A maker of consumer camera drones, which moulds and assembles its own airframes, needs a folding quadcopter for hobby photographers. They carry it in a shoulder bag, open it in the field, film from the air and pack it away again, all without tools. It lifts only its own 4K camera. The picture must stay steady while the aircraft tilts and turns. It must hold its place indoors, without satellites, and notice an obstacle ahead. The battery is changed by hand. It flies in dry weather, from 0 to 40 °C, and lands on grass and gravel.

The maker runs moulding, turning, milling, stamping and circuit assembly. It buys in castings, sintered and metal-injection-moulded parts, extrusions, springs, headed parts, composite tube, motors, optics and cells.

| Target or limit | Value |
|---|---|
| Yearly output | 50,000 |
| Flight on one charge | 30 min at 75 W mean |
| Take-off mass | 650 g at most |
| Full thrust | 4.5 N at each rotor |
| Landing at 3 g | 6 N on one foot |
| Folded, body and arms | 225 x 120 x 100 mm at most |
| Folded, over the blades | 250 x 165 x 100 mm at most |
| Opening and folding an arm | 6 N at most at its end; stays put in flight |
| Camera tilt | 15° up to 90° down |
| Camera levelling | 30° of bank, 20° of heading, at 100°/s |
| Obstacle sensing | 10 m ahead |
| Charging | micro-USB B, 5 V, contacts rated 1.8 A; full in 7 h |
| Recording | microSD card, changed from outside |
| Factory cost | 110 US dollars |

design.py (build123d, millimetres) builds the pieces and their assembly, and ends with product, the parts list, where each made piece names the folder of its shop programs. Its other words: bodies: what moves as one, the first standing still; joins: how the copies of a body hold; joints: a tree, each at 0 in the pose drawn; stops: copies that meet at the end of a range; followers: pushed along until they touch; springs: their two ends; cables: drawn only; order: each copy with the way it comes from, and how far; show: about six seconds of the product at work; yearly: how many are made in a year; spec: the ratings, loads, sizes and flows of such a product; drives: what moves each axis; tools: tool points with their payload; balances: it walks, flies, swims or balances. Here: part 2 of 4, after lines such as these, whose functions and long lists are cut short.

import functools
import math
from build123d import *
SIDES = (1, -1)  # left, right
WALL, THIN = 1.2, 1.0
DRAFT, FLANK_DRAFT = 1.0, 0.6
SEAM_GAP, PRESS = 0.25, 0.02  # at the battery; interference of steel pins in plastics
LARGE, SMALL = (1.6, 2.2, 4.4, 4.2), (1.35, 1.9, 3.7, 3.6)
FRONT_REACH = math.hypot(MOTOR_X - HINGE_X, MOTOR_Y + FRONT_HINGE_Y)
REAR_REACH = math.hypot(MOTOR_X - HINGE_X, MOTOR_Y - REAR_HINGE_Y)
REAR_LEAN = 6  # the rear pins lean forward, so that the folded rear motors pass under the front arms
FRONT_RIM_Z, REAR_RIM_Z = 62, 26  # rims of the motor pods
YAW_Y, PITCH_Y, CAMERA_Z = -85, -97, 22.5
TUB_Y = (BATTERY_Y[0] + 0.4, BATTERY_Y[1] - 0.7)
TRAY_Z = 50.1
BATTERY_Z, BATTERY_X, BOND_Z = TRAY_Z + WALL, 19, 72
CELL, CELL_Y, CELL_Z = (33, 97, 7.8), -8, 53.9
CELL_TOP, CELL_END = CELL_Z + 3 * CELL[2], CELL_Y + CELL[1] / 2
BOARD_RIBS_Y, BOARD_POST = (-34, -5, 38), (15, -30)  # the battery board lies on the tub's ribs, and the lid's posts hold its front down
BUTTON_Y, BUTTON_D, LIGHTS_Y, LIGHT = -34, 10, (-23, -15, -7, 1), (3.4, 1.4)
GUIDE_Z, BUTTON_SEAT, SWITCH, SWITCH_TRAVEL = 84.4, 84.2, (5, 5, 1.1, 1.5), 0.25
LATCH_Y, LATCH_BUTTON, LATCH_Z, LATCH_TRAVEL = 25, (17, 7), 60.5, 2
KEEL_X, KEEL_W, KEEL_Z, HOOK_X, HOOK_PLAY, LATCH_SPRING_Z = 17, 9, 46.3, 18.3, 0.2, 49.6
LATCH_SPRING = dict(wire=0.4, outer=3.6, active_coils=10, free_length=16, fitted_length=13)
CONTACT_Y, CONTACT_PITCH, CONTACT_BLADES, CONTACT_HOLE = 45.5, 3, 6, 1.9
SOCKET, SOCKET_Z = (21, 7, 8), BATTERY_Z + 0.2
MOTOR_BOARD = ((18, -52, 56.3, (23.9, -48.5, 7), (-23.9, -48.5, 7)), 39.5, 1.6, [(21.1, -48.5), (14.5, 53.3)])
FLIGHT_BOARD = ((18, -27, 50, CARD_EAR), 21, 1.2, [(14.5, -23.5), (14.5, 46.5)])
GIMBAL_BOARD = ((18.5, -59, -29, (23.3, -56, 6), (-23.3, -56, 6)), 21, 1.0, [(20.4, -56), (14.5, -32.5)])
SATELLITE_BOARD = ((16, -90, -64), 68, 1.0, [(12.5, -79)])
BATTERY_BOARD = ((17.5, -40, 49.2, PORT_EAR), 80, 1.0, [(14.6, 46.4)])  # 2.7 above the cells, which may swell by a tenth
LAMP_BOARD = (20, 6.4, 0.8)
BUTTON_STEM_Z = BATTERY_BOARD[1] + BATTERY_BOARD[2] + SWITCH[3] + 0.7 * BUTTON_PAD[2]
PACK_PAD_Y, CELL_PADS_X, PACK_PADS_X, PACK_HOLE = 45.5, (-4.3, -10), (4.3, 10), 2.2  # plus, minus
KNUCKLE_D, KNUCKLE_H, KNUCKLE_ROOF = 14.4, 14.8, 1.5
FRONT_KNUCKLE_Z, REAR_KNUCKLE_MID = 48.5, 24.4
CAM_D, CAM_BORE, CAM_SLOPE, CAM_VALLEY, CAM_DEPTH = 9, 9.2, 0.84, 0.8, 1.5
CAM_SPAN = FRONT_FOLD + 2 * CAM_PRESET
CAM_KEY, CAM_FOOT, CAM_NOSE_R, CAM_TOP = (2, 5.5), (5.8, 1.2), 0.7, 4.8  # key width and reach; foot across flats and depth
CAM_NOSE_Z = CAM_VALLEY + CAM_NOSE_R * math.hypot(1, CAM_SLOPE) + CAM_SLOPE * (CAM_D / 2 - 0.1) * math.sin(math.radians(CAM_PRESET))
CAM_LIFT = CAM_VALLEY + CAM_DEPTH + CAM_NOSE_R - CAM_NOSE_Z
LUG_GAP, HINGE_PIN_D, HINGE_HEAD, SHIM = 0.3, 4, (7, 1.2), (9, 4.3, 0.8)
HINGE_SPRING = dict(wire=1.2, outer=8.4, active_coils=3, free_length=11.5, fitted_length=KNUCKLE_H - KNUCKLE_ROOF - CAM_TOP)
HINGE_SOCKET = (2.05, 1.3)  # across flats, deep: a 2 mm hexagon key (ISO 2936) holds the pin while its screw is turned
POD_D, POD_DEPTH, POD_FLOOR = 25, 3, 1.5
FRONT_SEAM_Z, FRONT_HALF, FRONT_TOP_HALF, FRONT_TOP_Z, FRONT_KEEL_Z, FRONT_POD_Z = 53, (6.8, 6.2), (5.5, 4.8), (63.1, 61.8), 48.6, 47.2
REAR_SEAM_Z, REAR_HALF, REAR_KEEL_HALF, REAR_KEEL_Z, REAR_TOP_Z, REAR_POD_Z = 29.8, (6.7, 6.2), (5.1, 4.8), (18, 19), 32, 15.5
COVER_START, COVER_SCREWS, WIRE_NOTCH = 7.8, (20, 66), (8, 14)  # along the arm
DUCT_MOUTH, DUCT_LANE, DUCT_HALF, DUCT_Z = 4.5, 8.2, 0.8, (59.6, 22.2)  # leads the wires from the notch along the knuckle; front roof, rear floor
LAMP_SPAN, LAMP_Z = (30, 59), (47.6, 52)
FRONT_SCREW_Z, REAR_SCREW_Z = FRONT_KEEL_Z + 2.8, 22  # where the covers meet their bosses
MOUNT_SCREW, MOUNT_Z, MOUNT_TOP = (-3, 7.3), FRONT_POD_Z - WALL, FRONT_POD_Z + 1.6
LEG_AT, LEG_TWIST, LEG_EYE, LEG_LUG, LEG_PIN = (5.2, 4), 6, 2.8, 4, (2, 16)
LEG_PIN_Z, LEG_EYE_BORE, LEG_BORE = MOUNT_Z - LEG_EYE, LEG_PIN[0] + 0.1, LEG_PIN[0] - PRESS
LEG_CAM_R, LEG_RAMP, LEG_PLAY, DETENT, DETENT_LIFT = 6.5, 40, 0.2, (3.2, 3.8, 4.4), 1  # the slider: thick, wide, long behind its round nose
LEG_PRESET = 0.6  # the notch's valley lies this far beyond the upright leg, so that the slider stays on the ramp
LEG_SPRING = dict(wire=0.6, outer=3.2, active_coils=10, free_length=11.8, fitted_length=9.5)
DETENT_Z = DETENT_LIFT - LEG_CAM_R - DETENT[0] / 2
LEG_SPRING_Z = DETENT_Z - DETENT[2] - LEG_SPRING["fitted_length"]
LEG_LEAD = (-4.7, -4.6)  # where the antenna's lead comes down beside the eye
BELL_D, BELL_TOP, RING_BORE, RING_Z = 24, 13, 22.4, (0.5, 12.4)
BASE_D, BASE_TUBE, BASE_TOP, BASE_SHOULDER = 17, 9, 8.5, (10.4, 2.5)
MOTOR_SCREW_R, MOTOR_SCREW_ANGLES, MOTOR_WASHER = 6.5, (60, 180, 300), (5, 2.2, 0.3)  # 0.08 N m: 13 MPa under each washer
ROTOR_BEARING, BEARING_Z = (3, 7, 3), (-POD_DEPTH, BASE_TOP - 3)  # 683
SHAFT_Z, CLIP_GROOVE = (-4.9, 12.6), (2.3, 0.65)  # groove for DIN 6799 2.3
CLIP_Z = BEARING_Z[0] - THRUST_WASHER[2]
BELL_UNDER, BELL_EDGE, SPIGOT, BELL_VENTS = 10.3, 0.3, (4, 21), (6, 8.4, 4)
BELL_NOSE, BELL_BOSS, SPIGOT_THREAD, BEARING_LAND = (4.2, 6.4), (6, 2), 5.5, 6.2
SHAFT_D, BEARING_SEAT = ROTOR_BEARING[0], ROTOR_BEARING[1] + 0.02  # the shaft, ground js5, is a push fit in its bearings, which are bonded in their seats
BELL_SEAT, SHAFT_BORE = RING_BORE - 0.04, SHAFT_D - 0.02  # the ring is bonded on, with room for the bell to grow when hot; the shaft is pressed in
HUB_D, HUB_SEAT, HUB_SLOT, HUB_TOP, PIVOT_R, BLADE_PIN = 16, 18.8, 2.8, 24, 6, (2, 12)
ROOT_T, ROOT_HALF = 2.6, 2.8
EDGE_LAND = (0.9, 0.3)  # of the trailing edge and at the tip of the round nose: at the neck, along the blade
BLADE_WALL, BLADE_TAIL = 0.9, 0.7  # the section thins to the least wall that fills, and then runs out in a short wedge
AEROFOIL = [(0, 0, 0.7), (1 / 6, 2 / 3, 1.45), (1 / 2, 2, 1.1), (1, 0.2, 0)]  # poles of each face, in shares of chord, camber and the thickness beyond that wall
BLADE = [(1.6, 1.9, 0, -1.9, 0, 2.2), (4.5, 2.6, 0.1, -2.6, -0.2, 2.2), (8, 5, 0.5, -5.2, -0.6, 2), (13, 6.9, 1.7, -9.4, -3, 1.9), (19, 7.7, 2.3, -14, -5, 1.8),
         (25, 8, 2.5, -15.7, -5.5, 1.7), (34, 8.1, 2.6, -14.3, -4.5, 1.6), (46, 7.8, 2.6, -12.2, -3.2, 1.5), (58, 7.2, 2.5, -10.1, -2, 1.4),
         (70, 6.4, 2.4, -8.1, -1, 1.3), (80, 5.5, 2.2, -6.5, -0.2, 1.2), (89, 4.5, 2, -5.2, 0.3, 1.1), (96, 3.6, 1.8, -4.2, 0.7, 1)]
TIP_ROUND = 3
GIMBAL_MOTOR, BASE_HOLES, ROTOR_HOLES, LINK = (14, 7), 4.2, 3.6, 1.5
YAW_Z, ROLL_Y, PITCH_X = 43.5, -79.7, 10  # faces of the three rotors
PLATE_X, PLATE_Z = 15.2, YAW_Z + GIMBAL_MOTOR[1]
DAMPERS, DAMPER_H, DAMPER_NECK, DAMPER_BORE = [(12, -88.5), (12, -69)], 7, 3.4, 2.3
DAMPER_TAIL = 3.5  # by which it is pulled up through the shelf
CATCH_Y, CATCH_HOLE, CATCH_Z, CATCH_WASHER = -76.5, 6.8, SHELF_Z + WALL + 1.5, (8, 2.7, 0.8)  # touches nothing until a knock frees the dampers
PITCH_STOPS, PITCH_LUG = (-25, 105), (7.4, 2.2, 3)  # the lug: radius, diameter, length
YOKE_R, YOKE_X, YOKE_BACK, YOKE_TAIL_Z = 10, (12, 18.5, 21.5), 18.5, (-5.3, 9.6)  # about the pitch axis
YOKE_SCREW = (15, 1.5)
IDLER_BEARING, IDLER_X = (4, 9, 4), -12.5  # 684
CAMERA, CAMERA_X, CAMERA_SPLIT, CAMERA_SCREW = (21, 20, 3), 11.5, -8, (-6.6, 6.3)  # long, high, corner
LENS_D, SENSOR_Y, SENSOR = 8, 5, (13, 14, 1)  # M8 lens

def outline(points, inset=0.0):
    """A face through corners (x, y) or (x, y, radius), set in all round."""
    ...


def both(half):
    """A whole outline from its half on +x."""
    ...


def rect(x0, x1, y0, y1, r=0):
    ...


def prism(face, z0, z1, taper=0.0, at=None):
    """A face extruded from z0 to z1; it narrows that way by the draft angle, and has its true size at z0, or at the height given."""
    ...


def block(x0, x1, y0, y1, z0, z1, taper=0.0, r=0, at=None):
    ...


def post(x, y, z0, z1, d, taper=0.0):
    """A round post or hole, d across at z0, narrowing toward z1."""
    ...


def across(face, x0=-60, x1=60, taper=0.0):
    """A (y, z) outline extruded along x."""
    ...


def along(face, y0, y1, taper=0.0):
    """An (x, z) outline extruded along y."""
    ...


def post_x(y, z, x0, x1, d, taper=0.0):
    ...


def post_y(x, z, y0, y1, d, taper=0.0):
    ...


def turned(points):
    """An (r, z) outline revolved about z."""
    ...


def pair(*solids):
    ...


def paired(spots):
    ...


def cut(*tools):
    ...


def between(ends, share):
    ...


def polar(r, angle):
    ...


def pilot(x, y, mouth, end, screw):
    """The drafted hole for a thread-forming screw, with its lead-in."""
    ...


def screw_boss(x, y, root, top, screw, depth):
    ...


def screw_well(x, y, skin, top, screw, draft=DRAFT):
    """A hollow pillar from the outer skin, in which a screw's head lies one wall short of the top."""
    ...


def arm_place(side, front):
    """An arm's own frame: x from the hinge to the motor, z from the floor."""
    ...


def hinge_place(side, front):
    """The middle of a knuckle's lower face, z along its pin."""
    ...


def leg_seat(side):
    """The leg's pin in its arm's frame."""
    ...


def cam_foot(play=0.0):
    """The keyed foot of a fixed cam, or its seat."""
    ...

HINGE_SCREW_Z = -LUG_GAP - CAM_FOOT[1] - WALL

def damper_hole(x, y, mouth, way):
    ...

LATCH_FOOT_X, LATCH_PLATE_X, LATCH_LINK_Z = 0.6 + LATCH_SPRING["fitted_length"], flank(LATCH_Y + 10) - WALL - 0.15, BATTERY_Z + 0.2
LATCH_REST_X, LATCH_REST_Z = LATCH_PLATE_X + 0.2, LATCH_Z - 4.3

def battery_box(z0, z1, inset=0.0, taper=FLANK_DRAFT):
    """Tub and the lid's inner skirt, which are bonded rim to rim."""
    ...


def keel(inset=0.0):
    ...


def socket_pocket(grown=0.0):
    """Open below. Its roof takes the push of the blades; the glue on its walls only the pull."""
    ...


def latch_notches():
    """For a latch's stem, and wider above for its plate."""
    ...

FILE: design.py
def make_battery_tub():
    inside = BATTERY_Z + THIN
    with BuildPart() as tub:
        add([battery_box(BOND_Z, BATTERY_Z), keel()])
        cut(battery_box(BOND_Z + 1, inside, THIN), keel(THIN))
        # the latches pass through the side walls; their springs and tails bear on the middle rib, and their cover lies on two ledges, whose ends tie the keel to the walls
        cut(*pair(*latch_notches()))
        add(block(-0.6, 0.6, LATCH_Y - KEEL_W / 2 + 0.5, LATCH_Y + KEEL_W / 2 - 0.5, KEEL_Z + 0.5, inside, FLANK_DRAFT, at=LATCH_SPRING_Z))
        for v in SIDES:
            ledge = LATCH_Y + v * 3.9, LATCH_Y + v * 5.3
            add(block(-18.3, 18.3, *ledge, inside - 0.5, CELL_Z - THIN))
            add(pair(block(CELL[0] / 2 + 0.2, 18.3, *ledge, inside, LATCH_Z - 5.4, FLANK_DRAFT, at=CELL_Z - THIN)))
        # ribs under the cells
        add([block(-18.3, 18.3, y - 0.5, y + 0.5, inside - 0.5, CELL_Z) for y in (-50, -30, -10, 10, 38)])
        # the socket's pocket, joined to the end wall, with a window for its leads
        half, top = SOCKET[0] / 2 + 0.05 + THIN, SOCKET_Z + SOCKET[2] + WALL
        add(block(-half, half, CELL_END + 0.35, TUB_Y[1] - 0.7, inside - 0.5, top, FLANK_DRAFT, at=top))
        cut(socket_pocket(), block(-8, 8, CONTACT_Y - 2.2, CONTACT_Y + 2.2, inside, top + 1, r=1))
        # the board lies on ribs beside the cells, which also locate the lid, and is screwed to two pillars behind them
        board_z, wall_x = BATTERY_BOARD[1], BATTERY_X - 1.15
        rib = [(CELL[0] / 2 + 0.1, inside - 0.5), (wall_x + 0.4, inside - 0.5), (wall_x + 0.6, BOND_Z), (wall_x, BOND_Z), (wall_x - 0.08, board_z), (CELL[0] / 2 + 0.36, board_z)]
        for y in BOARD_RIBS_Y:
            add(pair(along(outline(rib), y - 3, y + 3) & block(0, 40, y - 1, y + 1, inside - 1, board_z + 1, FLANK_DRAFT, at=board_z)))
        for x, y in paired(BATTERY_BOARD[3]):
            add([post(x, y, board_z, inside - 0.5, SMALL[3], -FLANK_DRAFT), block(x, math.copysign(wall_x + 0.5, x), y - 0.5, y + 0.5, inside - 0.5, BOND_Z - 1, FLANK_DRAFT, at=BOND_Z)])
            cut(*pilot(x, y, board_z, board_z - 5, SMALL))
    return tub.part


def make_battery_latch():
    """Button, plate and stem; under the cells the foot with its hook, and two long tails that keep it from tipping. Built about the latch's middle, y = 0."""
    plate, link, half, sole = LATCH_PLATE_X, LATCH_LINK_Z, KEEL_W / 2 - THIN - 0.25, KEEL_Z + THIN + 0.1
    stem, heel, face, catch = CELL[0] / 2 + LATCH_TRAVEL + 0.3, KEEL_X - 0.1, plate + LATCH_TRAVEL, TRAY_Z - HOOK_PLAY
    with BuildPart() as latch:
        add(across(outline(rect(-10, 10, LATCH_Z - 5, LATCH_Z + 5, 1)), plate - THIN, plate))
        add(across(outline(rect(-LATCH_BUTTON[0] / 2, LATCH_BUTTON[0] / 2, LATCH_Z - LATCH_BUTTON[1] / 2, LATCH_Z + LATCH_BUTTON[1] / 2, 1.5)), plate - 0.5, face - 0.4, 5))
        add([across(outline(rect(y - 0.7, y + 0.7, LATCH_Z - 2.4, LATCH_Z + 2.4)), face - 0.7, face, 15) for y in (-6, -3.6, -1.2, 1.2, 3.6, 6)])
        # the hook's ramp begins a millimetre inside the edge of the tray's window
        side_view = [(LATCH_FOOT_X, sole), (heel - 0.7, sole), (heel + 0.3, sole + 0.7), (HOOK_X, catch - 0.3), (HOOK_X, catch), (heel, catch), (heel, link), (LATCH_REST_X, link),
                     (LATCH_REST_X, LATCH_REST_Z), (plate, LATCH_REST_Z), (plate, LATCH_Z - 3.2), (stem, LATCH_Z - 3.2), (stem, link + WALL), (LATCH_FOOT_X, link + WALL)]
        add(along(outline(side_view), -half, half))
        add([across(outline(rect(v * (half - WALL), v * half, sole, sole + 3)), LATCH_FOOT_X, 0.6 + LATCH_TRAVEL, FLANK_DRAFT) for v in SIDES])
        add(post_x(0, LATCH_SPRING_Z, LATCH_FOOT_X + 0.5, LATCH_FOOT_X - 3, 2.6, 3))
    return latch.part


def make_latch_cover():
    """Guides the latches from above, and keeps them and their springs off the cells."""
    with BuildPart() as cover:
        with BuildSketch():
            RectangleRounded(CELL[0], KEEL_W + 2, 1)
        extrude(amount=THIN)
    return cover.part


def make_battery_button():
    stem, r = BUTTON_STEM_Z, BUTTON_D / 2
    with BuildPart() as button:
        add(turned([(0, stem), (1.5, stem), (1.6, 84.7), (r - 1.3, 84.7), (r - 1.2, BUTTON_SEAT - WALL), (r + 1.2, BUTTON_SEAT - WALL),
                    (r + 1.2, BUTTON_SEAT), (r, BUTTON_SEAT), (r - 0.05, 85.9), (r - 0.5, 86.2), (0, 85.9)]))
    return button.part


def make_light_guide():
    """Four light pipes on a strip that is glued under the lid."""
    with BuildPart() as guide:
        add(block(-3, 3, LIGHTS_Y[0] - 2, LIGHTS_Y[-1] + 2, GUIDE_Z, GUIDE_Z + WALL, r=1))
        for y in LIGHTS_Y:
            top = between((87, 88.1), (y - LIGHTS_Y[0]) / (LIGHTS_Y[-1] - LIGHTS_Y[0]))
            add(block(-LIGHT[0] / 2 + 0.1, LIGHT[0] / 2 - 0.1, y - LIGHT[1] / 2 + 0.1, y + LIGHT[1] / 2 - 0.1, GUIDE_Z + 1, top))
    return guide.part


# ---------------------------------------------------------------- arms

def beam(sections):
    """A straight loft between two (x, outline in y and z) sections."""
    return Solid.make_loft([face.outer_wire().moved(Plane.YZ.offset(x).location) for x, face in sections], True)


def front_beam(inset=0.0, start=0.0, end=FRONT_REACH):
    """The front arm's channel; its sides run on below the seam."""
    sections = []
    for x in (start, end):
        half, top_half, top = (between(size, x / FRONT_REACH) for size in (FRONT_HALF, FRONT_TOP_HALF, FRONT_TOP_Z))
        below = 4 * bool(inset)
        sections.append((x, outline(both([(half + (half - top_half) * below / (top - FRONT_SEAM_Z), FRONT_SEAM_Z - below), (top_half, top, 1.2)]), inset)))
    return beam(sections)


def rear_beam(inset=0.0, start=0.0, end=REAR_REACH):
    """The rear arm's trough; its sides run on above the seam."""
    sections = []
    for x in (start, end):
        half, keel_half, keel_z = (between(size, x / REAR_REACH) for size in (REAR_HALF, REAR_KEEL_HALF, REAR_KEEL_Z))
        above = 4 * bool(inset)
        sections.append((x, outline(both([(keel_half, keel_z, 1.6), (half + (half - keel_half) * above / (REAR_SEAM_Z - keel_z), REAR_SEAM_Z + above)]), inset)))
    return beam(sections)


def barrel(d, low, widest, high):
    """A round body with draft both ways from its parting line."""
    slope = math.tan(math.radians(DRAFT))
    return turned([(0, low), (d / 2 - (widest - low) * slope, low), (d / 2, widest), (d / 2 - (high - widest) * slope, high), (0, high)])


def cartridge_room(depth=1.0):
    """The keyed bore for cams and spring, with its lead-in and the pin's hole."""
    roof, (width, reach) = KNUCKLE_H - KNUCKLE_ROOF, CAM_KEY
    with BuildPart() as room:
        add(turned([(0, -depth), (CAM_BORE / 2 + 0.35, -depth), (CAM_BORE / 2 + 0.35, 0), (CAM_BORE / 2 + 0.03, 0.4), (CAM_BORE / 2 - 0.18, roof), (HINGE_PIN_D / 2 + 0.05, roof),
                    (HINGE_PIN_D / 2 + 0.05, KNUCKLE_H + 0.5), (0, KNUCKLE_H + 0.5)]))
        add(block(-reach - 0.15, reach + 0.15, -width / 2 - 0.08, width / 2 + 0.08, -depth, CAM_TOP + CAM_LIFT + 0.3, FLANK_DRAFT, at=CAM_TOP))
    return room.part


def motor_seat(x, rim, draft=DRAFT):
    """The cup for a motor's base, with holes for its clip and screws."""
    floor = rim - POD_DEPTH
    holes = [post(x + u, v, floor + 1, floor - POD_FLOOR - 1, LARGE[1]) for u, v in (polar(MOTOR_SCREW_R, a) for a in MOTOR_SCREW_ANGLES)]
    return [post(x, 0, rim + 1, floor, POD_D - 2 * WALL - 0.1, draft), post(x, 0, floor + 1, floor - POD_FLOOR - 1, 6.8), *holes]


def wire_duct(front, wall=0.0):
    """The wires cross an arm's side at 45 degrees, and are led along its knuckle. With a wall, the duct's outside."""
    (start, end), outer = WIRE_NOTCH, DUCT_LANE + DUCT_HALF + wall
    slant = end + 4.65 + wall * math.sqrt(2)
    if wall:
        plan = [(DUCT_MOUTH, 5.2), (slant - 5.2, 5.2), (slant - outer, outer, 2), (DUCT_MOUTH, outer)]
    else:
        plan = [(DUCT_MOUTH - 0.3, DUCT_LANE - DUCT_HALF), (start, DUCT_LANE - DUCT_HALF, 0.8), (start, 3), (end, 3), (end, slant - end), (slant - outer, outer, 1), (DUCT_MOUTH - 0.3, outer)]
    if front:
        return prism(outline(plan), FRONT_SEAM_Z - (not wall), DUCT_Z[0] + wall, DRAFT, at=DUCT_Z[0])
    floor = DUCT_Z[1] - REAR_KNUCKLE_MID + KNUCKLE_H / 2
    duct = rear_knuckle_seat() * prism(outline([(x, -y, *r) for x, y, *r in plan]), KNUCKLE_H + 1, floor - wall, DRAFT, at=floor)
    return duct & block(0, 30, -20, 0, 0, REAR_SEAM_Z) if wall else duct


def make_front_arm(side=1):
    ceiling = FRONT_RIM_Z - POD_DEPTH - POD_FLOOR
    with BuildPart() as arm:
        add([front_beam(), wire_duct(True, THIN)])
        cut(front_beam(WALL, 2, FRONT_REACH - 2) - [post(x, 0, FRONT_SEAM_Z, 70, d + 0.04, -DRAFT) for x, d in ((0, KNUCKLE_D), (FRONT_REACH, POD_D))])
        add(barrel(KNUCKLE_D, FRONT_KNUCKLE_Z, FRONT_SEAM_Z, FRONT_KNUCKLE_Z + KNUCKLE_H))
        add(Pos(FRONT_REACH, 0, 0) * barrel(POD_D, FRONT_POD_Z, FRONT_SEAM_Z, FRONT_RIM_Z))
        cut(Pos(0, 0, FRONT_KNUCKLE_Z) * cartridge_room(), *motor_seat(FRONT_REACH, FRONT_RIM_Z))
        cut(post(FRONT_REACH, 0, FRONT_POD_Z - 1, ceiling, POD_D - 2 * WALL - 0.1, DRAFT))
        # the wires' way: down through the motor's floor, through the pod's wall, out beside the knuckle
        cut(block(FRONT_REACH - 15, FRONT_REACH - 8, -3, 3, FRONT_POD_Z - 1, ceiling, FLANK_DRAFT))
        cut(block(FRONT_REACH - 10.9, FRONT_REACH - 8.7, -2.6, 2.6, ceiling - 1, FRONT_RIM_Z - 1))
        cut(wire_duct(True))
        # a web from the knuckle that runs out beyond the first boss, and a rib over the notch, make up for it
        run_out, roof = COVER_SCREWS[0] + 16, FRONT_TOP_Z[0] - 1
        web = outline([(0, FRONT_SEAM_Z + 0.2), (COVER_SCREWS[0], FRONT_SEAM_Z + 0.2), (run_out, roof - 0.4), (run_out, roof), (0, roof)])
        add(along(web, -2, 2) & block(KNUCKLE_D / 2 - 1, run_out, 0.1, 1.3, roof + 1, FRONT_SEAM_Z, FLANK_DRAFT, at=FRONT_SEAM_Z + 5))
        add(block(KNUCKLE_D / 2 - 2, run_out - 2, 2.5, 3.5, roof, FRONT_SEAM_Z + 6.6))
        for x in COVER_SCREWS:
            screw_boss(x, 0, between(FRONT_TOP_Z, x / FRONT_REACH) - 0.6, FRONT_SCREW_Z, SMALL, 7)
        for v in SIDES:
            screw_boss(FRONT_REACH + MOUNT_SCREW[0], v * MOUNT_SCREW[1], ceiling + 0.5, MOUNT_TOP, SMALL, 7)
        if side < 0:
            mirror(about=Plane.XZ, mode=Mode.REPLACE)
    return arm.part


def front_keel(start, end, top=FRONT_SEAM_Z, low=FRONT_KEEL_Z, proud=0.0, inset=0.0):
    """The bevelled underside of a front arm."""
    sections = []
    for x in (start, end):
        half = between(FRONT_HALF, x / FRONT_REACH) + proud
        sections.append((x, outline(both([(half - 0.42 * (FRONT_SEAM_Z - low), low, 1), (half - 0.42 * (FRONT_SEAM_Z - top), top)]), inset)))
    return beam(sections)


def tapered_plan(halves, reach, start, end, less):
    return outline([(x, v * (between(halves, x / reach) - less)) for x, v in ((start, -1), (end, -1), (end, 1), (start, 1))])


def make_front_arm_cover():
    end = FRONT_REACH - POD_D / 2
    with BuildPart() as cover:
        add(front_keel(COVER_START, FRONT_REACH - 8))
        add(prism(tapered_plan(FRONT_HALF, FRONT_REACH, WIRE_NOTCH[1] + 1, end - 1, WALL + 0.4), FRONT_SEAM_Z - 1, FRONT_SEAM_Z + 1.5))
        cut(prism(tapered_plan(FRONT_HALF, FRONT_REACH, COVER_START + WALL, FRONT_REACH, WALL + 0.4 + THIN), FRONT_SEAM_Z + 2, FRONT_KEEL_Z + WALL, 2))
        cut(post(FRONT_REACH, 0, FRONT_KEEL_Z - 1, FRONT_SEAM_Z + 3, POD_D + 0.3, DRAFT), block(*LAMP_SPAN, -9, 9, FRONT_KEEL_Z - 1, LAMP_Z[1]))
        for x in COVER_SCREWS:
            screw_well(x, 0, FRONT_KEEL_Z, FRONT_SCREW_Z, SMALL)
    return cover.part


def make_front_lamp_lens():
    def length(start, end, taper):
        return block(start, end, -12, 12, LAMP_Z[1] + 3, LAMP_Z[0] - 1, taper, at=LAMP_Z[1])

    (start, end), middle = LAMP_SPAN, sum(LAMP_SPAN) / 2
    with BuildPart() as lens:
        add(front_keel(start, end, LAMP_Z[1], LAMP_Z[0], 0.4) & length(start + 0.1, end - 0.1, DRAFT))
        cut(front_keel(start, end, LAMP_Z[1] + 3, LAMP_Z[0], 0.4, 1.1) & length(start + 1.3, end - 1.3, DRAFT))
        for x in (middle - LAMP_BOARD[0] / 2 + 0.5, middle + LAMP_BOARD[0] / 2 - 0.5):  # ribs under the lamp board
            add(front_keel(start, end, LAMP_Z[1], LAMP_Z[0] + 0.5, -0.2) & length(x - 0.55, x + 0.55, -DRAFT))
    return lens.part


def leg_pin_hole(d, reach=12):
    return post_y(0, 0, -reach, reach, d)


LEG_PARTING = 2.6


def leg_cam():
    """The leg's eye: a round land for the slider, and a notch whose inner ramp presses the leg onto its heel. Outboard it fills the leg's fork."""
    slope, top = math.tan(math.radians(LEG_RAMP)), LEG_EYE + 0.5
    valley = DETENT_Z + DETENT[0] / 2 * math.hypot(1, slope)
    with BuildPart() as cam:
        add([post_y(0, 0, -5, 5, 2 * LEG_CAM_R), along(outline([(-LEG_CAM_R, 0), (LEG_CAM_R, 0), (LEG_CAM_R, top), (-LEG_CAM_R - 0.05, top)]), -5, 5)])
        add(block(-10, LEG_PARTING + 0.9, -LEG_LUG / 2, LEG_LUG / 2, top, -10, FLANK_DRAFT, at=0), mode=Mode.INTERSECT)
        cut(along(outline([(LEG_PRESET + u, valley + (LEG_PRESET - abs(u)) * slope) for u in (-6, 0, 6)]), -5, 5))
    return cam.part


def leg_fork(top=LEG_EYE + 1):
    """The room for the eye, and under it the well for slider and spring."""
    r, half, (thick, wide, _) = LEG_CAM_R + 0.25, LEG_LUG / 2 + LEG_PLAY, DETENT
    with BuildPart() as room:
        add([post_y(0, 0, -5, 5, 2 * r), along(outline([(-r, -r), (0, -r), (0, 0), (r, 0), (r, top), (-r, top)]), -5, 5)])
        add(block(-4, 5, -half, half, top, -10, FLANK_DRAFT, at=0), mode=Mode.INTERSECT)
        add(block(-thick / 2 - 0.05, thick / 2 + 0.05, -wide / 2 - 0.05, wide / 2 + 0.05, -5, LEG_SPRING_Z, 0.5, at=LEG_SPRING_Z))
    return room.part


def make_leg_mount(side=1):
    """Closes a front pod from below and carries the leg's eye. Built about the motor's axis."""
    seat = Pos(-FRONT_REACH, 0, 0) * leg_seat(1)
    with BuildPart() as mount:
        add(turned([(0, MOUNT_Z), (POD_D / 2 - 0.6, MOUNT_Z), (POD_D / 2 - 0.1, MOUNT_Z + 0.6), (POD_D / 2 - 0.1, FRONT_POD_Z), (0, FRONT_POD_Z)]))
        add(block(-14, -10, -2.85, 2.85, FRONT_POD_Z - 0.5, FRONT_POD_Z + 2.4) & (post(0, 0, 40, 60, POD_D - 0.3) - post(0, 0, 40, 60, POD_D - 2 * WALL - 0.3)))
        add(seat * leg_cam())
        cut(seat * leg_pin_hole(LEG_EYE_BORE, 5), seat * post(*LEG_LEAD, 0, 6, 2.4))
        for v in SIDES:
            screw_well(MOUNT_SCREW[0], v * MOUNT_SCREW[1], MOUNT_Z, MOUNT_TOP, SMALL)
        cut(post(0, 0, FRONT_POD_Z, 60, 30) - post(0, 0, 40, 61, POD_D - 2 * WALL - 0.5) - block(-20, 0, -3, 3, 40, 61))
        if side < 0:
            mirror(about=Plane.XZ, mode=Mode.REPLACE)
    return mount.part


def make_leg(side=1):
    """Built about its pin; it folds toward -x, and its heel on +x stops it upright. The sole touches outboard of the pin, so weight presses it on that stop."""
    foot, housing = -LEG_PIN_Z, LEG_SPRING_Z - WALL
    face = [(-8.2, LEG_EYE), (9.4, LEG_EYE, 1.5), (7.2, foot, 2.5), (-7, foot, 2.5), (-9, -9), (-8, -8.6)]
    with BuildPart() as leg:
        add(across(outline(face), LEG_PARTING, -LEG_EYE, FLANK_DRAFT))
        add(across(outline(face), LEG_PARTING, LEG_PARTING + 1, 25))
        side_view = [(-LEG_EYE, housing), (-LEG_EYE, LEG_EYE + 0.1, 3), (6, LEG_EYE + 0.1), (6, foot - 0.8), (-1.4, foot + 0.68)]
        add(along(outline(side_view), -12, 12), mode=Mode.INTERSECT)
        hollow = [(-6.6, -4.5, 1), (-3.3, -4.5, 1), (-3.1, housing, 1), (3.1, housing, 1), (3.3, -4.5, 1), (7.3, -4.5, 1), (5.7, foot + 2.5, 1), (-5.4, foot + 2.5, 1)]
        cut(across(outline(hollow), -LEG_EYE - 1, LEG_PARTING - 0.3, DRAFT))
        cut(leg_fork(), leg_pin_hole(LEG_BORE), block(-6, -1, LEG_LEAD[1] - 1, LEG_LEAD[1] + 1, -6, -2.5))
        if side < 0:
            mirror(about=Plane.XZ, mode=Mode.REPLACE)
    return leg.part


def make_leg_detent():
    """Built about the axis of its nose."""
    thick, wide, length = DETENT
    with BuildPart() as detent:
        with BuildSketch(Plane.XZ):
            Circle(thick / 2)
            Rectangle(thick, length, align=(Align.CENTER, Align.MAX))
        extrude(amount=wide / 2, both=True)
    return detent.part


def make_leg_spring():
    return coil(LEG_SPRING)


REAR_CUP = POD_D - 2 * WALL - 0.5


def rear_knuckle_seat():
    return arm_place(1, False).inverse() * hinge_place(1, False)


def make_rear_arm(side=1):
    """It leaves its mould along the leaning pin, so the pod's cups and the screw wells have that much more draft."""
    ceiling, seat, draft = REAR_RIM_Z - POD_DEPTH - POD_FLOOR, rear_knuckle_seat(), REAR_LEAN + DRAFT
    widest = REAR_SEAM_Z - REAR_KNUCKLE_MID + KNUCKLE_H / 2
    ends = [seat * post(0, 0, KNUCKLE_H, -2, KNUCKLE_D, -DRAFT), post(REAR_REACH, 0, REAR_RIM_Z, 14, POD_D + 0.04, -REAR_LEAN)]
    with BuildPart() as arm:
        add([rear_beam(0, 1), wire_duct(False, WALL)])
        cut(rear_beam(WALL, 2, REAR_REACH - 2) - ends, post(REAR_REACH, 0, REAR_RIM_Z, REAR_SEAM_Z + 1, POD_D + 0.6, -REAR_LEAN))
        # thicker walls where the trough meets the pod
        neck = block(REAR_REACH - 23, REAR_REACH - 9, -7, 7, 18, REAR_SEAM_Z - 1.8) - block(REAR_REACH - 30, REAR_REACH, -4.3, 4.3, REAR_SEAM_Z - 1.8, 21, REAR_LEAN + DRAFT)
        add((neck & rear_beam(WALL / 2)) - post(REAR_REACH, 0, REAR_RIM_Z, REAR_SEAM_Z + 1, POD_D + 0.6, -REAR_LEAN))
        add(seat * barrel(KNUCKLE_D, 0, widest, KNUCKLE_H))
        add(Pos(REAR_REACH, 0, 0) * turned([(0, REAR_POD_Z), (POD_D / 2 - 0.3, REAR_POD_Z), (POD_D / 2, REAR_RIM_Z), (0, REAR_RIM_Z)]))
        cut(seat * cartridge_room(), *motor_seat(REAR_REACH, REAR_RIM_Z, draft), post(REAR_REACH, 0, REAR_POD_Z, ceiling, REAR_CUP, draft))
        # the wires' way: over the pod's rim, down to the lamp, out beside the knuckle
        cut(block(REAR_REACH - 15, REAR_REACH - 8, -2.7, 2.7, REAR_RIM_Z + 1, REAR_RIM_Z - POD_DEPTH, draft))
        cut(block(REAR_REACH - 10.1, REAR_REACH - 8.6, -2, 2, ceiling - 1, REAR_RIM_Z))
        cut(wire_duct(False))
        # a web from the knuckle to the first well makes up for the notch
        add((seat * block(KNUCKLE_D / 2 - 1, COVER_SCREWS[0] - 2.4, -1.3, -0.1, 0, KNUCKLE_H - 2.6, FLANK_DRAFT, at=KNUCKLE_H / 2)) & rear_beam(WALL / 2))
        for x in COVER_SCREWS:
            screw_well(x, 0, between(REAR_KEEL_Z, x / REAR_REACH), REAR_SCREW_Z, SMALL, draft)
        if side < 0:
            mirror(about=Plane.XZ, mode=Mode.REPLACE)
    return arm.part


def rear_roof(inset=0.0):
    sections = []
    for x in (COVER_START + inset, REAR_REACH - 8):
        half, below = between(REAR_HALF, x / REAR_REACH), 3 * bool(inset)
        sections.append((x, outline(both([(half + 0.6 * below, REAR_SEAM_Z - below), (half - 0.6 * (REAR_TOP_Z - REAR_SEAM_Z), REAR_TOP_Z, 1.2)]), inset)))
    return beam(sections)


def make_rear_arm_cover():
    with BuildPart() as cover:
        add(rear_roof())
        add(prism(tapered_plan(REAR_HALF, REAR_REACH, WIRE_NOTCH[1] + 1, REAR_REACH - 8, WALL + 0.35), REAR_SEAM_Z + 0.5, REAR_SEAM_Z - 1.5))
        pocket = prism(tapered_plan(REAR_HALF, REAR_REACH, COVER_START + WALL, REAR_REACH, 2 * WALL + 0.35), REAR_SEAM_Z - 2, REAR_TOP_Z - WALL)
        cut(pocket - post(REAR_REACH, 0, 20, 40, POD_D + 1.4 + 2 * WALL), post(REAR_REACH, 0, REAR_TOP_Z + 1, 20, POD_D + 1.5, DRAFT))
        for x in COVER_SCREWS:
            screw_boss(x, 0, REAR_TOP_Z - 0.6, REAR_SCREW_Z, SMALL, 7)
    return cover.part


REAR_LAMP_Z = REAR_POD_Z + 2


def make_rear_lamp_lens():
    """A dish that plugs the rear pod from below; the lamp board lies on its rim."""
    plug, z = REAR_CUP / 2 - 0.08, REAR_POD_Z
    with BuildPart() as lens:
        add(turned([(0, z - 1.2), (plug + 0.3, z - 1.2), (plug + 1, z - 0.4), (plug + 1, z), (plug, z), (plug - 0.25, REAR_LAMP_Z),
                    (plug - 1.7, REAR_LAMP_Z), (plug - 1.8, z), (0, z)]))
    return lens.part


# ---------------------------------------------------------------- hinge cartridge

def make_fixed_cam():
    """Two valleys, open and folded, with a flat land between them."""
    with BuildPart() as cam:
        add([post(0, 0, -LUG_GAP, CAM_VALLEY + CAM_DEPTH, CAM_D), cam_foot()])
        valley = across(outline([(0, CAM_VALLEY), (7, CAM_VALLEY + 7 * CAM_SLOPE), (-7, CAM_VALLEY + 7 * CAM_SLOPE)]), -7, 7)
        cut(*[Rot(0, 0, v * CAM_SPAN / 2) * valley for v in SIDES], post(0, 0, -3, 5, HINGE_PIN_D + 0.1))
    return cam.part


CAM_UNDER = CAM_VALLEY + CAM_DEPTH + 0.55

def make_sliding_cam():
    """A round-nosed rib rides on the fixed cam; two keys turn it with the arm."""
    tip = CAM_NOSE_Z - CAM_NOSE_R * math.sqrt(2)
    with BuildPart() as cam:
        add(across(outline([(0, tip, CAM_NOSE_R), (CAM_UNDER + 0.2 - tip, CAM_UNDER + 0.2), (tip - CAM_UNDER - 0.2, CAM_UNDER + 0.2)]), -6, 6))
        add(post(0, 0, 0, CAM_UNDER, CAM_D - 0.2), mode=Mode.INTERSECT)
        add([post(0, 0, CAM_UNDER, CAM_TOP, CAM_D - 0.05), block(-CAM_KEY[1], CAM_KEY[1], -CAM_KEY[0] / 2, CAM_KEY[0] / 2, CAM_UNDER, CAM_TOP, r=0.3)])
        cut(post(0, 0, 0, 6, HINGE_PIN_D + 0.1))
    return cam.part


PIN_END, PIN_NECK, PIN_THREAD = HINGE_SCREW_Z, KNUCKLE_H + SHIM[2], 6  # the screw clamps its washer on the pin's end: the frame bears only the spring
PIN_TOP = PIN_NECK + HINGE_HEAD[1]
HINGE_PIN = [(0, PIN_END), (HINGE_PIN_D / 2 - 0.3, PIN_END), (HINGE_PIN_D / 2, PIN_END + 0.3), (HINGE_PIN_D / 2, PIN_NECK), (HINGE_HEAD[0] / 2, PIN_NECK),
             (HINGE_HEAD[0] / 2, PIN_TOP - 0.3), (HINGE_HEAD[0] / 2 - 0.3, PIN_TOP), (0, PIN_TOP)]


def make_hinge_pin():
    with BuildPart() as pin:
        add(turned(HINGE_PIN))
        cut(post(0, 0, PIN_END, PIN_END + PIN_THREAD, 2), post(0, 0, PIN_END, PIN_END + PIN_THREAD + 1.2, 1.6))  # M2
        with BuildSketch(Plane.XY.offset(PIN_TOP)):
            RegularPolygon(HINGE_SOCKET[0] / 2, 6, major_radius=False)
        extrude(amount=-HINGE_SOCKET[1], mode=Mode.SUBTRACT)
    return pin.part


def coil(spring):
    with BuildPart() as tube:
        with BuildSketch():
            Circle(spring["outer"] / 2)
            Circle(spring["outer"] / 2 - spring["wire"], mode=Mode.SUBTRACT)
        extrude(amount=spring["fitted_length"])
    return tube.part


def make_hinge_spring():
    return coil(HINGE_SPRING)


def make_latch_spring():
    return coil(LATCH_SPRING)


# ---------------------------------------------------------------- motors and propellers

def make_motor_base():
    seat, land = BEARING_SEAT / 2, BEARING_LAND / 2
    low, high = BEARING_Z[0] + ROTOR_BEARING[2], BEARING_Z[1]
    with BuildPart() as base:
        add(turned([(seat + 0.2, -POD_DEPTH), (BASE_D / 2 - 0.3, -POD_DEPTH), (BASE_D / 2, -POD_DEPTH + 0.3), (BASE_D / 2, 0), (BASE_SHOULDER[0] / 2, 0),
                    (BASE_SHOULDER[0] / 2, BASE_SHOULDER[1]), (BASE_TUBE / 2, BASE_SHOULDER[1]), (BASE_TUBE / 2, BASE_TOP - 0.3), (BASE_TUBE / 2 - 0.3, BASE_TOP),
                    (seat + 0.2, BASE_TOP), (seat, BASE_TOP - 0.2), (seat, high), (land, high), (land, low), (seat, low), (seat, -POD_DEPTH + 0.2)]))
        with Locations(*[polar(MOTOR_SCREW_R, a) for a in MOTOR_SCREW_ANGLES]):
            Hole(1)  # M2
    return base.part


def make_motor_bell():
    """The lid of the rotor: it carries the flux ring outside, the shaft inside, and the propeller on its spigot."""
    r, step, spigot, boss, (nose, cone) = BELL_D / 2, BELL_SEAT / 2, SPIGOT[0] / 2, BELL_BOSS[0] / 2, (d / 2 for d in BELL_NOSE)
    with BuildPart() as bell:
        add(turned([(0, BASE_TOP), (nose, BASE_TOP), (nose, BASE_TOP + 0.4), (cone, BELL_UNDER), (step - 0.2, BELL_UNDER), (step, BELL_UNDER + 0.2), (step, RING_Z[1]), (r, RING_Z[1]),
                    (r, BELL_TOP - BELL_EDGE), (r - BELL_EDGE, BELL_TOP), (boss, BELL_TOP), (boss, BELL_TOP + BELL_BOSS[1]), (spigot, BELL_TOP + BELL_BOSS[1]), (spigot, SPIGOT[1] - 0.3),
                    (spigot - 0.3, SPIGOT[1]), (0, SPIGOT[1])]))
        cut(post(0, 0, BASE_TOP, SHAFT_Z[1], SHAFT_BORE), post(0, 0, BASE_TOP, SPIGOT[1], 1.6), post(0, 0, SPIGOT[1], SPIGOT[1] - SPIGOT_THREAD, 2))  # M2
        with PolarLocations(BELL_VENTS[1], BELL_VENTS[0], 30):
            Hole(BELL_VENTS[2] / 2)
        with PolarLocations(PIVOT_R, 2):
            Hole(BLADE_PIN[0] / 2 + 0.05)
    return bell.part


def make_flux_ring():
    with BuildPart() as ring:
        with BuildSketch(Plane.XY.offset(RING_Z[0])):
            Circle(BELL_D / 2)
            Circle(RING_BORE / 2, mode=Mode.SUBTRACT)
        extrude(amount=RING_Z[1] - RING_Z[0])
    return ring.part


def make_motor_shaft():
    r, groove, top = SHAFT_D / 2, CLIP_GROOVE[0] / 2, CLIP_Z
    with BuildPart() as shaft:
        add(turned([(0, SHAFT_Z[0]), (r - 0.2, SHAFT_Z[0]), (r, SHAFT_Z[0] + 0.2), (r, top - CLIP_GROOVE[1]), (groove, top - CLIP_GROOVE[1]), (groove, top), (r, top),
                    (r, SHAFT_Z[1] - 0.3), (r - 0.3, SHAFT_Z[1]), (0, SHAFT_Z[1])]))
    return shaft.part


def make_propeller_hub():
    """The web between the blades stops them at a right angle each way."""
    web = PIVOT_R - ROOT_HALF
    with BuildPart() as hub:
        add(post(0, 0, BELL_TOP, HUB_SEAT + HUB_SLOT, HUB_D, DRAFT))
        cut(*pair(prism(outline([(0.7, -9), (0.7, -7.2), (web, -3.2), (web, 3.2), (0.7, 7.2), (0.7, 9), (9, 9), (9, -9)]), HUB_SEAT, HUB_TOP)))
        core = post(0, 0, BELL_TOP - 1, HUB_SEAT - 1.5, HUB_D - 2.6, DRAFT) - post(0, 0, BELL_TOP - 2, HUB_SEAT, 8.2, -DRAFT) - block(-9, 9, -2.1, 2.1, BELL_TOP - 2, HUB_SEAT, -DRAFT)
        cut(core, post(0, 0, BELL_TOP, BELL_TOP + BELL_BOSS[1] + 0.2, BELL_BOSS[0] + 0.2), post(0, 0, BELL_TOP, HUB_TOP, SPIGOT[0] + 0.1))
        with PolarLocations(PIVOT_R, 2):
            Hole((BLADE_PIN[0] - PRESS) / 2)
    return hub.part


def make_propeller_cap():
    z, r = HUB_SEAT + HUB_SLOT, HUB_D / 2 - 0.1
    with BuildPart() as cap:
        add(turned([(LARGE[1] / 2, z), (r, z), (r, z + 1.3), (r - 0.8, HUB_TOP - 0.2), (2.3, HUB_TOP), (2.2, HUB_TOP - 1), (LARGE[1] / 2, HUB_TOP - 1)]))
        cut(*[post(v * PIVOT_R, 0, z, z + 1.4, BLADE_PIN[0] + 0.05) for v in SIDES])
    return cap.part


def blade_line(x, lead_y, lead_z, trail_y, trail_z, thickness, face):
    """Poles from the leading to the trailing edge: face is 1 on top, -1 below and 0 on the camber line."""
    share = min(max(x - 7.5, 0) / 10, 1)
    camber, land = 0.03 * (lead_y - trail_y) * share, between(EDGE_LAND, share)
    body = 1 - BLADE_TAIL / (lead_y - trail_y)
    poles = [(0, 0, land), *[(u * body, rise, BLADE_WALL + (thickness - BLADE_WALL) * full) for u, rise, full in AEROFOIL], (1, 0, land)]
    return [Vector(x, between((lead_y, trail_y), u), between((lead_z, trail_z), u) + camber * rise + face * thick / 2) for u, rise, thick in poles]


def blade_face(poles):
    return [Edge.make_bezier(*poles[:-1]), Edge.make_line(*poles[-2:])]


def blade_rows():
    """The sections, with the corners between them cut off, so that the edges run fair."""
    return [BLADE[0], *[[between(ends, share) for ends in zip(a, b)] for a, b in zip(BLADE, BLADE[1:]) for share in (0.25, 0.75)][1:-1], BLADE[-1]]


def blade_section(row):
    top, under = blade_line(*row, 1), blade_line(*row, -1)
    return Wire([*blade_face(top), Edge.make_line(top[-1], under[-1]), *blade_face(under), Edge.make_line(under[0], top[0])])


def make_blade(hand=1):
    """Built about its pivot; hand 1 turns anticlockwise, seen from above."""
    with BuildPart() as blade:
        with BuildSketch():
            Circle(ROOT_HALF - 0.1)
            Polygon((0, 0.3 - ROOT_HALF), (3, -ROOT_HALF), (4.6, -2), (4.6, 2), (3, ROOT_HALF), (0, ROOT_HALF - 0.3), align=None)
        extrude(amount=ROOT_T / 2, both=True)
        add(Solid.make_loft([blade_section(row) for row in blade_rows()]))
        tip, lead_y = BLADE[-1][:2]
        add(prism(outline([(-5, -20), (tip + 1, -20), (tip + 1, lead_y - TIP_ROUND - 1), (tip - TIP_ROUND / 2, lead_y, 2 * TIP_ROUND), (tip - 20, 10), (-5, 10)]), -10, 10), mode=Mode.INTERSECT)
        Hole(BLADE_PIN[0] / 2 + 0.06)
        if hand < 0:
            mirror(about=Plane.XZ, mode=Mode.REPLACE)
    return blade.part


# ---------------------------------------------------------------- gimbal

GIMBAL_HOLE, BORE = 1.8, 3.2  # clearance for M1.6; way for the wires through a motor's hollow shaft


def make_gimbal_plate():
    """Hangs on the dampers and carries the yaw motor."""
    z, (front, rear) = PLATE_Z, DAMPERS
    with BuildPart() as plate:
        add(block(-PLATE_X, PLATE_X, front[1] - 4.5, rear[1] + 3.4, z, z + LINK, r=3.2))
        add(post(0, YAW_Y, z + 0.5, z - 1.2, GIMBAL_MOTOR[0] + 2.1))
        cut(post(0, YAW_Y, z, z - 2, GIMBAL_MOTOR[0] + 0.1), block(-6, -1.5, YAW_Y + 4, YAW_Y + 9, z, z - 2))
        cut(*[hole for x, y in paired(DAMPERS) for hole in damper_hole(x, y, z + LINK, -1)])
        screw_boss(0, CATCH_Y, z + 0.5, CATCH_Z, LARGE, 8)
        with Locations(*paired([(BASE_HOLES, YAW_Y, z)])):
            Hole(GIMBAL_HOLE / 2)
        cut(post(0, YAW_Y, z - 1, z + 3, BORE))
    return plate.part


DAMPER_BULGE = 0.65


def damper_belly(r):
    return [(r, 0.9), (r + DAMPER_BULGE, DAMPER_H / 2, 4), (r, DAMPER_H - 0.9)]


def damper_hollow(top):
    return turned([(0, -LINK - 2.5), (DAMPER_BORE / 2, -LINK - 2.5), *damper_belly(DAMPER_BORE / 2), (DAMPER_BORE / 2, top), (0, top)])


def make_damper():
    """A thin-walled barrel of 30 Shore A with a button at each end: the gimbal rings at 45 Hz on four, half the rotors' speed in hover."""
    neck, top = DAMPER_NECK / 2, DAMPER_H + WALL
    with BuildPart() as damper:
        add(turned([(0, -LINK - 1.4), (neck, -LINK - 1.4), (2.4, -LINK - 0.5), (2.4, -LINK), (neck, -LINK), (neck, 0), (2.7, 0), (2.7, 0.6), *damper_belly(neck),
                    (2.7, DAMPER_H - 0.6), (2.7, DAMPER_H), (neck, DAMPER_H), (neck, top), (2.4, top), (2.4, top + 0.5), (neck, top + 1.4),
                    (neck, top + 1.4 + DAMPER_TAIL), (0, top + 1.4 + DAMPER_TAIL)]))
        cut(damper_hollow(top + 2 + DAMPER_TAIL))
    return damper.part


ROLL_BASE_Y, ROLL_CUP, ROLL_LEAD = ROLL_Y + GIMBAL_MOTOR[1], GIMBAL_MOTOR[0] + 2.6, 4.8


def make_yaw_arm():
    """From the yaw rotor back and down to the cup of the roll motor."""
    back = ROLL_BASE_Y + LINK
    with BuildPart() as arm:
        with BuildSketch(Plane.XY.offset(YAW_Z)):
            with Locations((0, YAW_Y)):
                Circle(6.9)
            Polygon((-6.9, YAW_Y), (6.9, YAW_Y), (7.2, back), (-7.2, back), align=None)
        extrude(amount=-2 * LINK)
        split(bisect_by=Plane(Pos(0, YAW_Y, YAW_Z - LINK) * Rot(-FLANK_DRAFT, 0, 0)))
        add([along(outline(rect(-7.2, 7.2, CAMERA_Z, YAW_Z)), ROLL_BASE_Y, back), post_y(0, CAMERA_Z, back, ROLL_BASE_Y - 4.5, ROLL_CUP, DRAFT)])
        add(pair(along(outline(rect(5.8, 7.1, CAMERA_Z + 4, YAW_Z - 0.5)), ROLL_BASE_Y + 0.5, ROLL_BASE_Y - 2.8, DRAFT)))
        cut(post_y(0, CAMERA_Z, ROLL_BASE_Y, ROLL_BASE_Y - 6, GIMBAL_MOTOR[0] + 0.3, -DRAFT))
        cut(*[post_y(x, CAMERA_Z, ROLL_BASE_Y - 1, back + 1, d) for x, d in ((BASE_HOLES, GIMBAL_HOLE), (-BASE_HOLES, GIMBAL_HOLE), (0, BORE))])
        cut(post_y(0, CAMERA_Z + ROLL_LEAD, ROLL_BASE_Y - 1, back + 1, 2.2), *yaw_holes(YAW_Z + 1), along(outline(rect(-2.5, 2.5, YAW_Z - LINK - 6, YAW_Z - LINK - 1.5, 1)), ROLL_BASE_Y - 1, back + 1))
    return arm.part


def yaw_holes(top):
    return [post(x, YAW_Y, YAW_Z - LINK - 0.3, top, d) for x, d in ((ROTOR_HOLES, GIMBAL_HOLE), (-ROTOR_HOLES, GIMBAL_HOLE), (0, BORE))]


YOKE_FLOOR = PITCH_X + GIMBAL_MOTOR[1]


def bar_pilot(reach=YOKE_FLOOR):
    return post_x(*YOKE_SCREW, reach, YOKE_FLOOR - 4.4, SMALL[0])


def make_yoke_bar():
    """Joins the two yoke arms to the roll rotor. This and the pieces after it are built about the pitch axis."""
    back, (y, z) = ROLL_Y - PITCH_Y, YOKE_SCREW
    with BuildPart() as bar:
        add([along(outline(rect(-YOKE_FLOOR, YOKE_FLOOR, YOKE_TAIL_Z[0] + 1.3, YOKE_TAIL_Z[1] - 1.3)), back, back - LINK), post_y(0, 0, back, back - LINK, GIMBAL_MOTOR[0])])
        add(pair(across(outline([(back - 0.5, z - 1.9), (back - 0.5, z + 1.9), (y - 1.8, z + 1.8, 1.6), (y - 1.8, z - 1.8, 1.6)]), YOKE_FLOOR - 5.4, YOKE_FLOOR)))
        cut(*pair(bar_pilot(), post_y(ROTOR_HOLES, 0, back + 1, back - 3, GIMBAL_HOLE)))
        cut(along(outline(rect(-1.8, 1.8, -1.8, 3.6, 1.6)), back + 1, back - 3))  # the leads bend up through this slot
    return bar.part


def yoke_outline(inset=0.0):
    r = YOKE_R - inset
    with BuildSketch() as sketch:
        with BuildLine():
            start, end = polar(r, 89), polar(r, 300)
            ThreePointArc(start, (-r, 0), end)
            Polyline(end, (YOKE_R - inset / 4, YOKE_TAIL_Z[0] + inset), (YOKE_BACK - inset, YOKE_TAIL_Z[0] + inset), (YOKE_BACK - inset, YOKE_TAIL_Z[1] - inset), start)
        make_face()
    return sketch.face()


def make_yoke_arm(side=1):
    """A drum that is open toward the camera: the left one holds the pitch motor, the right one the idler bearing."""
    inner, outer, _ = YOKE_X
    with BuildPart() as arm:
        add(across(yoke_outline(), inner, outer, FLANK_DRAFT))
        cut(across(yoke_outline(1.1), inner - 1, YOKE_FLOOR, FLANK_DRAFT))
        cut(post_x(*YOKE_SCREW, inner, outer + 1, SMALL[1]))
        if side > 0:
            cut(*[post_x(y, 0, inner, outer + 1, d) for y, d in ((BASE_HOLES, GIMBAL_HOLE), (-BASE_HOLES, GIMBAL_HOLE), (0, BORE))])
        else:
            add(post_x(0, 0, YOKE_FLOOR + 0.5, -IDLER_X, IDLER_BEARING[1] + 2.8, DRAFT))
            cut(post_x(0, 0, inner, IDLER_BEARING[2] - IDLER_X, IDLER_BEARING[1] + 0.1), post_x(0, 0, 1.2 - IDLER_X, inner, IDLER_BEARING[1] + 0.1, -10),
                post_x(0, 0, inner, outer + 1, IDLER_BEARING[1] - 1.2, 2), across(outline(rect(8, 13.4, 2.8, 6.8, 1)), YOKE_FLOOR - 1, outer + 1))
            # two ribs stop the camera's lug just beyond the pitch range
            r, d, _ = PITCH_LUG
            for angle, v in zip(PITCH_STOPS, (-1, 1)):
                add(Rot(180 + angle, 0, 0) * across(outline(rect(r - 2.2, r + 1.7, v * d / 2, v * (d / 2 + WALL))), YOKE_FLOOR + 0.5, -IDLER_X, FLANK_DRAFT))
            mirror(about=Plane.YZ, mode=Mode.REPLACE)
    return arm.part


def make_yoke_cover(side=1):
    _, inner, outer = YOKE_X
    with BuildPart() as cover:
        add(across(yoke_outline(0.07), inner, outer, 4))
        chamfer(cover.faces().sort_by(Axis.X)[-1].edges(), 0.7)
        cut(across(yoke_outline(0.07 + THIN), inner - 1, outer - WALL, 4))
        if side < 0:
            mirror(about=Plane.YZ, mode=Mode.REPLACE)
    return cover.part


def camera_outline(inset=0.0):
    return outline(rect(-CAMERA[0] / 2, CAMERA[0] / 2, -CAMERA[1] / 2, CAMERA[1] / 2, CAMERA[2]), inset)


def lens_notch():
    half = LENS_D / 2 + 0.1
    return along(outline([(CAMERA_SPLIT - 1, -half - 0.15), (half, -half, 3.9), (half, half, 3.9), (CAMERA_SPLIT - 1, half + 0.15)]), -CAMERA[0], -CAMERA[0] / 2 + 1.9)


def make_camera_shell():
    """A cup that is open on the right; its left wall is dished round the pitch rotor."""
    floor = CAMERA_X - 2.8
    with BuildPart() as shell:
        add(across(camera_outline(), CAMERA_SPLIT, CAMERA_X, 0.5))
        chamfer(shell.faces().sort_by(Axis.X)[-1].edges(), 0.8)
        cut(across(camera_outline(WALL), CAMERA_SPLIT - 1, PITCH_X - LINK, 0.5), post_x(0, 0, PITCH_X, CAMERA_X + 1, GIMBAL_MOTOR[0] + 0.3))
        for v in SIDES:
            y, z = CAMERA_SCREW[0], v * CAMERA_SCREW[1]
            add(across(outline(rect(y - 3, y + 1.7, z - v * 1.7, z + v * 2.7, 1.6)), floor, CAMERA_SPLIT, 0.5) & across(camera_outline(0.6), CAMERA_SPLIT, CAMERA_X))
            cut(*[hole.moved(Plane.YZ.location) for hole in pilot(y, z, CAMERA_SPLIT, CAMERA_SPLIT + 8, SMALL)])
            add(across(outline(rect(SENSOR_Y - WALL, SENSOR_Y + SENSOR[2] + WALL, v * (SENSOR[1] / 2 - 1), v * (CAMERA[1] / 2 - 0.8))), floor, -SENSOR[0] / 2, 0.5))
        # the sensor board slides home in a groove along each edge, and is glued there level
        cut(across(outline(rect(SENSOR_Y, SENSOR_Y + SENSOR[2], -SENSOR[1] / 2, SENSOR[1] / 2), -0.02), SENSOR[0] / 2, CAMERA_SPLIT, -0.5))
        cut(*[post_x(y, 0, 0, CAMERA_X, d) for y, d in ((ROTOR_HOLES, GIMBAL_HOLE), (-ROTOR_HOLES, GIMBAL_HOLE), (0, BORE))])
        cut(lens_notch())
    return shell.part


def make_camera_lid():
    """The camera's right wall, with the hollow stub that runs in the idler bearing."""
    with BuildPart() as lid:
        add(across(camera_outline(), CAMERA_SPLIT, -CAMERA_X, DRAFT))
        chamfer(lid.faces().sort_by(Axis.X)[0].edges(), 0.8)
        cut(across(camera_outline(WALL), CAMERA_SPLIT + 1, WALL - CAMERA_X, DRAFT))
        for v in SIDES:
            y, z = CAMERA_SCREW[0], v * CAMERA_SCREW[1]
            add(post_x(y, z, 0.9 - CAMERA_X, CAMERA_SPLIT, 5.4))
            cut(post_x(y, z, -CAMERA_X - 1, CAMERA_SPLIT - 1.6, SMALL[2] - 0.2), post_x(y, z, -CAMERA_X, CAMERA_SPLIT + 1, SMALL[1]))
            add(across(outline(rect(SENSOR_Y - 0.8, SENSOR_Y + SENSOR[2] + 0.8, v * 3.3, v * 4.7)), 0.9 - CAMERA_X, -SENSOR[0] / 2 - 0.05, DRAFT))  # backs the sensor board
        add(post_x(-PITCH_LUG[0], 0, 0.5 - CAMERA_X, -CAMERA_X - PITCH_LUG[2], PITCH_LUG[1], DRAFT))
        end = IDLER_X - IDLER_BEARING[2]
        add([post_x(0, 0, 0.5 - CAMERA_X, IDLER_X, 5.2), post_x(0, 0, IDLER_X, end + 0.3, IDLER_BEARING[0] - 0.02), post_x(0, 0, end + 0.3, end, IDLER_BEARING[0] - 0.02, 45)])
        cut(post_x(0, 0, end - 1, 0, 2))
    return lid.part


def make_camera_face():
    """The bezel round the lens, glued to the camera's front."""
    y = -CAMERA[0] / 2
    with BuildPart() as face:
        add(along(outline(rect(-10.5, 10.5, -7.5, 7, 3)), y, y - 1.4, 15))
        cut(post_y(0, 0, y + 1, y - 0.6, LENS_D + 0.3), post_y(0, 0, y - 0.6, y - 2, LENS_D + 0.3, -50))
    return face.part


# ---------------------------------------------------------------- boards, bare

def board_outline(board):
    (half, y0, y1, *ears), corners = board[0], []
    for side in SIDES:
        edge = [(side * half, y0, 2), (side * half, y1, 2)]
        for x, y, width in ears:
            if x * side > 0:
                low, high = y - width / 2, y + width / 2
                start = [edge[0], (side * half, low, 1)] if low > y0 else []
                edge[:1] = [*start, (x, low, 1), (x, high, 1), (side * half, high, 1)]
        corners += edge[::side]
    return corners


BOARD_HOLE = 2.0


def bare_board(board, lead_holes=(), d=0):
    with BuildPart() as bare:
        extrude(outline(board_outline(board)), board[2])
        with Locations(*paired(board[3])):
            Hole(BOARD_HOLE / 2)
        if lead_holes:
            with Locations(*lead_holes):
                Hole(d / 2)
    return bare.part


def make_motor_board():
    return bare_board(MOTOR_BOARD, [((k - (CONTACT_BLADES - 1) / 2) * CONTACT_PITCH, CONTACT_Y) for k in range(CONTACT_BLADES)], CONTACT_HOLE)


def make_flight_board():
    return bare_board(FLIGHT_BOARD)


def make_gimbal_board():
    return bare_board(GIMBAL_BOARD)


def make_satellite_board():
    return bare_board(SATELLITE_BOARD)


def make_battery_board():
    return bare_board(BATTERY_BOARD, [(x, PACK_PAD_Y) for x in CELL_PADS_X + PACK_PADS_X], PACK_HOLE)


def make_lamp_board():
    with BuildPart() as board:
        with BuildSketch():
            RectangleRounded(*LAMP_BOARD[:2], 1)
        extrude(amount=LAMP_BOARD[2])
    return board.part


# ---------------------------------------------------------------- bought parts

ON_FLOOR = (Align.CENTER, Align.CENTER, Align.MIN)


def make_screw(d, length, tapping=True):
    """Pan head: thread-forming, or ISO 7045."""
    head, height, point = (0.95 * d, 0.83 * d, 0.8 * d) if tapping else (d, 0.8 * d, 0.12 * d)
    tip = 0.1 * d if tapping else d / 2 - point
    with BuildPart() as screw:
        add(turned([(0, -length), (tip, -length), (d / 2, point - length), (d / 2, 0), (head, 0), (head, 0.5 * height), (0.62 * head, height), (0, height)]))
        cut(*[Rot(0, 0, a) * block(-0.5 * d, 0.5 * d, -0.11 * d, 0.11 * d, 0.4 * height, 2 * height) for a in (0, 90)])
    return screw.part


def make_ring(outer, bore, height):
    with BuildPart() as ring:
        Cylinder(outer / 2, height, align=ON_FLOOR)
        Hole(bore / 2)
    return ring.part


def make_bearing(bore, outer, width):
    """Inner and outer ring."""
    split_d = bore + 0.325 * (outer - bore)
    return make_ring(split_d, bore, width), make_ring(outer, split_d + 0.1, width)


def make_knurled_pin(d, length, start, knurl=3):
    """A pin with a band of straight knurl, which the plastics flow into."""
    with BuildPart() as pin:
        Cylinder(d / 2, length, align=ON_FLOOR)
        chamfer(pin.edges().filter_by(GeomType.CIRCLE), 0.1 * d)
        with Locations((0, 0, start)), PolarLocations(d / 2, 12):
            Box(0.2, 0.2, knurl, rotation=(0, 0, 45), align=ON_FLOOR, mode=Mode.SUBTRACT)
    return pin.part


def make_clip():
    """DIN 6799 2.3."""
    with BuildPart() as clip:
        with BuildSketch():
            Circle(3)
            Circle(CLIP_GROOVE[0] / 2, mode=Mode.SUBTRACT)
            Rectangle(4, 1.9, align=(Align.MIN, Align.CENTER), mode=Mode.SUBTRACT)
        extrude(amount=0.6)
    return clip.part


def make_slab(length, width, height, r=0.0):
    with BuildPart() as slab:
        Box(length, width, height, align=ON_FLOOR)
        if r:
            fillet(slab.edges().filter_by(Axis.Z), r)
    return slab.part
